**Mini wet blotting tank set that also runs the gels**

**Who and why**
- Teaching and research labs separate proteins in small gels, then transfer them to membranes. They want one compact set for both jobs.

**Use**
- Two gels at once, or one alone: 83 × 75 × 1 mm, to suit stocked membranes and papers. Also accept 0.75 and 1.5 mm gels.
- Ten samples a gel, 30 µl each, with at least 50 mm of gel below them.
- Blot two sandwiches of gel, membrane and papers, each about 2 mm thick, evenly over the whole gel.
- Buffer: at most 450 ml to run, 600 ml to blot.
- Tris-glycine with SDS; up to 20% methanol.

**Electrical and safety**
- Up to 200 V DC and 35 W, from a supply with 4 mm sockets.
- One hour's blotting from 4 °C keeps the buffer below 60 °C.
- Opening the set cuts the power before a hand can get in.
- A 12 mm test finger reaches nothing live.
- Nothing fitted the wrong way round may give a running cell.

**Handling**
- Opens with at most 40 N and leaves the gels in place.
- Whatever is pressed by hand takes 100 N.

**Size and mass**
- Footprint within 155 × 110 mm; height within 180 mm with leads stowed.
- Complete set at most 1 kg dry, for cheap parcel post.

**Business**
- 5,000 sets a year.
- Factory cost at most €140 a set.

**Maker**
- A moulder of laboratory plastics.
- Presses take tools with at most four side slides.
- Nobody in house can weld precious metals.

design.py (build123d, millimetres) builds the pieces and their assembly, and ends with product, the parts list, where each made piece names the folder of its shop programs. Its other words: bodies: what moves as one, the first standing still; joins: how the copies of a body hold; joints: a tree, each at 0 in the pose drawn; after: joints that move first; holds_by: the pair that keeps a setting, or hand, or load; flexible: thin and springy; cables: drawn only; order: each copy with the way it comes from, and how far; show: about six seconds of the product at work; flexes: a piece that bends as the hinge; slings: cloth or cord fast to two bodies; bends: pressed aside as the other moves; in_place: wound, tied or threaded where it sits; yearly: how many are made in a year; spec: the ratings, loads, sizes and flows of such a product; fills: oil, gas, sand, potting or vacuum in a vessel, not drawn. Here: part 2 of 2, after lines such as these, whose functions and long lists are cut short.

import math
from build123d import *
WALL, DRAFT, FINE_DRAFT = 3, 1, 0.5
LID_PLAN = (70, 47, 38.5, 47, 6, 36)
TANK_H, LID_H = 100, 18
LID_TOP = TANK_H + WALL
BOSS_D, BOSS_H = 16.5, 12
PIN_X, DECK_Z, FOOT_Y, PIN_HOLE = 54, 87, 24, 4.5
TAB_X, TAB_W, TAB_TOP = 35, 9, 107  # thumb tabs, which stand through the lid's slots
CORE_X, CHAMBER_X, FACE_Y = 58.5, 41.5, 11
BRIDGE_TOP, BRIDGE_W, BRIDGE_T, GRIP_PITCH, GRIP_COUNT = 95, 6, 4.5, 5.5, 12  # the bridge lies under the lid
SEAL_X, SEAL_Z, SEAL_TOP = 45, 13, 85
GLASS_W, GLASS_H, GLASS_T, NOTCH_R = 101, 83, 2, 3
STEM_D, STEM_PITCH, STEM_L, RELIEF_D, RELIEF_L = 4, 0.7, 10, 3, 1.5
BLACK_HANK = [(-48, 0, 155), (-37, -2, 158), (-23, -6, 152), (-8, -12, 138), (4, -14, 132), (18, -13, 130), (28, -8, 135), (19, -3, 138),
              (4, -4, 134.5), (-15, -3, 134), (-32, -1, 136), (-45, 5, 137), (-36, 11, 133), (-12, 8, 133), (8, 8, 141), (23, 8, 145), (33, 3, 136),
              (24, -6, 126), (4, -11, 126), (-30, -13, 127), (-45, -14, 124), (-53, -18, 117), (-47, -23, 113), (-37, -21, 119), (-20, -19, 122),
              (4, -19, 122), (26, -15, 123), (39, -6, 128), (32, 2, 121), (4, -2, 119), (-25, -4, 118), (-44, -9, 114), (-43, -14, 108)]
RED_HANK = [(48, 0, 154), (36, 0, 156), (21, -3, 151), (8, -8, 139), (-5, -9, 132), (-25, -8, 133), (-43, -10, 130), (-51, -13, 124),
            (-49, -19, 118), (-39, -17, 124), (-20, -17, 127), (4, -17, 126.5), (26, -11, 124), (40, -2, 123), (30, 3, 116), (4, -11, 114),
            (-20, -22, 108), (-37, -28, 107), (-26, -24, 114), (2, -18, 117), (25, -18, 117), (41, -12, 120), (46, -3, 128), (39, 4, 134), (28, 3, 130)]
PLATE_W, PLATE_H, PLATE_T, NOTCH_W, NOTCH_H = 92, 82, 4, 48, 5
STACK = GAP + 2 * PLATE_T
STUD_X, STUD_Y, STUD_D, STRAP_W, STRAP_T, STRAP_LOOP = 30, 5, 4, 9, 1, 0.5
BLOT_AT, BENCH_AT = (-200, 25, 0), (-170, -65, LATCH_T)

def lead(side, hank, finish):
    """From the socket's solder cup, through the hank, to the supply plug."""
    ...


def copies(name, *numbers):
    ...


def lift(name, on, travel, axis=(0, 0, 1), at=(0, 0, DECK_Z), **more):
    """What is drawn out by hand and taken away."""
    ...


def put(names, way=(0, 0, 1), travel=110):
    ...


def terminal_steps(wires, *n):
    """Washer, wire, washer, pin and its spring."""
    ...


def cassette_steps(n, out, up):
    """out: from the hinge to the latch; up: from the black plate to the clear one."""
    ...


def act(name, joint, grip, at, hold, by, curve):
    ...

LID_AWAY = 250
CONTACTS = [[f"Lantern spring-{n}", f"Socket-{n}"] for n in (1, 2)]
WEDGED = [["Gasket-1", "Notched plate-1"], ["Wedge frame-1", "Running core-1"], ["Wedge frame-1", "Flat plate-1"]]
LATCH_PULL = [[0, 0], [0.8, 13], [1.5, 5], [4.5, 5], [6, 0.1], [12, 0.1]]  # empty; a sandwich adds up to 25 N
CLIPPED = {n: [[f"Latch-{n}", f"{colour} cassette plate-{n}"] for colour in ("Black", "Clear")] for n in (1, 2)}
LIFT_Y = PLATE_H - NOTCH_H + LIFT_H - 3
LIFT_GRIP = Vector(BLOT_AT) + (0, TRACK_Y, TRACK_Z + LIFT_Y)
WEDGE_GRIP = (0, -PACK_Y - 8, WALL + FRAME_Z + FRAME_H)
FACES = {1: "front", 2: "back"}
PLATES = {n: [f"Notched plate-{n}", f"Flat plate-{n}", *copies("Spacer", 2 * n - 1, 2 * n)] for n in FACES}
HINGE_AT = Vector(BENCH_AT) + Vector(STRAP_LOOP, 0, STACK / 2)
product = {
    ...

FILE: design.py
    "joints": [
        lift("lid", "tank", LID_AWAY, holds_by=["Lantern spring-1", "Socket-1"]),
        lift("core", "tank", 100, after={"lid": LID_AWAY}),
        # A wedge is drawn on a 1 mm gel; it seats 3 lower on 0.75 mm and 6 higher on 1.5 mm
        *(lift(f"{face} wedge", "core", 60, after={"lid": LID_AWAY}, holds_by=[f"Wedge frame-{n}", "Running core-1"]) for n, face in FACES.items()),
        *(lift(f"{face} plates", "core", 85, after={"lid": LID_AWAY, f"{face} wedge": 60}) for face in FACES.values()),
        *(lift(f"{face} comb", f"{face} plates", 35, after={"lid": LID_AWAY}) for face in FACES.values()),
        *(lift(f"{face} flat plate", f"{face} plates", 20, after={"lid": LID_AWAY, f"{face} wedge": 60, f"{face} plates": 85}) for face in FACES.values()),
        lift("cassette", "tank", 110, at=BLOT_AT),
        lift("bench cassette", "tank", 20, at=BENCH_AT),
        lift("latch 1", "bench cassette", 12, (-1, 0, 0), BENCH_AT, holds_by=["Latch-1", "Clear cassette plate-1"]),
        lift("latch 2", "cassette", 90, at=BLOT_AT, holds_by=["Latch-2", "Clear cassette plate-2"]),
        *(lift(f"pad {n}", "cassette", PLATE_W, (-1, 0, 0), BLOT_AT, after={"cassette": 110}) for n in (3, 4)),
        {"name": "leaf", "type": "hinge", "on": "bench cassette", "moves": "leaf", "at": HINGE_AT, "axis": [0, 1, 0], "range": [0, 180],
         "after": {"latch 1": 12}, "flexes": "Hinge strap-1", "holds_by": "hand"},
    ],
    "bends": CLIPPED[1] + CLIPPED[2],
    "slings": [["Hinge strap-2", "bench cassette", "leaf"]],
    "cables": [lead(-1, BLACK_HANK, "#30343a rubber"), lead(1, RED_HANK, "#e8404c rubber")],
    "order": [
        {"put": ["Tank-1"]}, put(["Label-1"], (0, -1, 0), 20),
        {"group": "core", "steps": [
            {"put": ["Running core-1"]}, put(["Anode sleeve-1"], (1, 0, 0), 20), *terminal_steps(["Cathode wire-1", "Anode wire-1"], 1, 2),
            *({"put": [name], "path": [[0, 0, -STEM_L], [side * 20, 0, 0]]} for n, side in ((1, -1), (2, 1)) for name in (f"Washer-{n + 8}", f"Wave washer-{n}", f"Nut-{n}")),
            put(["Gasket-1"], (0, -1, 0), 30), put(["Gasket-2"], (0, 1, 0), 30),
            *(step for n, face in FACES.items() for step in (
                {"group": face, "steps": [{"put": [f"Flat plate-{n}"]}, put(PLATES[n][2:]), put([f"Notched plate-{n}"])]},
                put([f"@{face}"]), put([f"Wedge frame-{n}"]), put([f"Comb-{n}"], travel=55)))]},
        put(["@core"]),
        {"group": "lid", "steps": [
            {"put": ["Lid-1"]},
            *(step for n, colour in ((1, "Black"), (2, "Red")) for step in (
                {"group": colour, "steps": [{"put": [f"Socket-{n}"]}, put([f"{colour} lead body-1"], travel=50)]},
                put([f"@{colour}"], travel=30), put([f"{colour} plug-1", f"{colour} plug pin-1"], travel=60))),
            {"put": ["Cable tie-1"], "in_place": "tied"}]},
        put(["@lid"], travel=40),
        {"group": "blot", "steps": [
            {"put": ["Anode half-1"]}, put(["Cathode half-1"], (0, 1, 0), 50), put(copies("Lace sleeve", 1, 2, 3), (0, -1, 0), 10),
            put(copies("Lace sleeve", 4, 5, 6), (0, 1, 0), 10), put(copies("Insert", 1, 2), travel=30), put(copies("Feed sleeve", 1, 2), travel=30),
            *terminal_steps(copies("Blot wire", 1, 2), 3, 4)]},
        put(["@blot"]),
        {"group": "first cassette", "steps": cassette_steps(1, (-1, 0, 0), (0, 0, 1))}, put(["@first cassette"]),
        {"group": "second cassette", "steps": cassette_steps(2, (0, 0, 1), (0, -1, 0))}, put(["@second cassette"]),
    ],
    "fills": [{"in": "Tank-1", "of": "water", "litres": 0.4}],  # running buffer, 0.12 l of it between the plate pairs
    "spec": {
        "volts": 200, "watts": 35, "range_c": [4, 60],
        "meets": ["water", "Tris-glycine buffer with SDS", "20% methanol"],
        "grams": 1200,  # the whole set with its buffer
        "mates": [["Socket-1", "4 mm socket"], ["Banana pin-1", "4 mm plug"], ["Red plug pin-1", "4 mm plug"]],
        # A thumb's full force on the bridge, a wedge and a tab of each core
        "loads": [{"on": on, "newtons": 100, "way": [0, 0, -1], "at": at} for on, at in (
            ("Running core-1", (0, 0, WALL + BRIDGE_TOP)), ("Running core-1", (TAB_X + TAB_W / 2, 0, WALL + TAB_TOP)),
            ("Wedge frame-1", WEDGE_GRIP), ("Anode half-1", Vector(BLOT_AT) + (TAB_X + TAB_W / 2, 0, TAB_TOP)))],
        "wetted": ["Tank-1", "Running core-1", "Gasket-1", "Notched plate-1", "Flat plate-1", "Spacer-1", "Wedge frame-1", "Comb-1",
                   "Anode wire-1", "Anode sleeve-1", "Cathode wire-1", "Anode half-1", "Cathode half-1", "Blot wire-1", "Lace sleeve-1", "Feed sleeve-1",
                   "Black cassette plate-2", "Clear cassette plate-2", "Fibre pad-3", "Hinge strap-3", "Latch-2"],
        "acts": [
            act("lift lid", "lid", "Lid-1", (LID_PLAN[0], 0, TANK_H - 6), "Running core-1", CONTACTS, [[0, 0], [0.5, 16], [3.5, 14], [5.5, 1.2], [30, 1.2]]),
            act("lift core", "core", "Running core-1", (TAB_X + TAB_W / 2, 0, WALL + TAB_TOP), "Tank-1", [], [[0, 0], [1, 3.2], [100, 3.2]]),
            act("pull wedge", "front wedge", "Wedge frame-1", WEDGE_GRIP, "Running core-1", WEDGED, [[0, 0], [0.3, 25], [2.5, 12], [4.5, 0.2], [60, 0.2]]),
            act("lower plates", "front plates", "Notched plate-1", (-SEAL_X, -FACE_Y - 1, WALL + DECK_Z), "Running core-1", [], [[85, -0.9], [0, -0.9]]),
            act("push wedge", "front wedge", "Wedge frame-1", WEDGE_GRIP, "Running core-1", WEDGED, [[60, -0.2], [4.5, -0.2], [2.5, 16], [0, 35]]),
            act("draw comb", "front comb", "Comb-1", (0, -FACE_Y - GLASS_T, TANK_H - 4), "Running core-1", ["suction"], [[0, 0], [1, 2], [15, 0.5], [35, 0.1]]),
            act("press lid on", "lid", "Lid-1", (PIN_X, -BOSS_D, LID_TOP), "Tank-1", CONTACTS, [[30, -1.2], [5.5, -1.2], [3.5, 16], [2.5, 12], [0, 12]]),
            act("take out cassette", "cassette", "Latch-2", LIFT_GRIP, "Anode half-1", [], [[0, 0], [1, 0.6], [90, 0.6]]),
            act("pull second latch", "latch 2", "Latch-2", LIFT_GRIP, "Black cassette plate-2", CLIPPED[2], LATCH_PULL),
            act("pull latch", "latch 1", "Latch-1", Vector(BENCH_AT) + (-LIFT_Y, 0, STACK / 2), "Black cassette plate-1", CLIPPED[1], LATCH_PULL),
            act("open cassette", "leaf", "Clear cassette plate-1", Vector(BENCH_AT) + (3 - PLATE_H, STUD_X, STACK), "Black cassette plate-1",
                ["Hinge strap-1", "Hinge strap-2"], [[0, 0.1], [90, 0.2], [180, 0.3]]),
        ],
    },
    "show": [
        {"move": {"lid": 130, "latch 1": 12}, "seconds": 1.2},
        {"move": {"front comb": 35, "back comb": 35, "leaf": 170}, "seconds": 1.2},
        {"move": {"core": 60, "front wedge": 25, "cassette": 80}, "seconds": 1.2},
        {"move": {"core": 0, "front wedge": 0, "cassette": 0, "front comb": 0, "back comb": 0, "leaf": 0}, "seconds": 1.4},
        {"move": {"lid": 0, "latch 1": 0}, "seconds": 1.2},
    ],
}
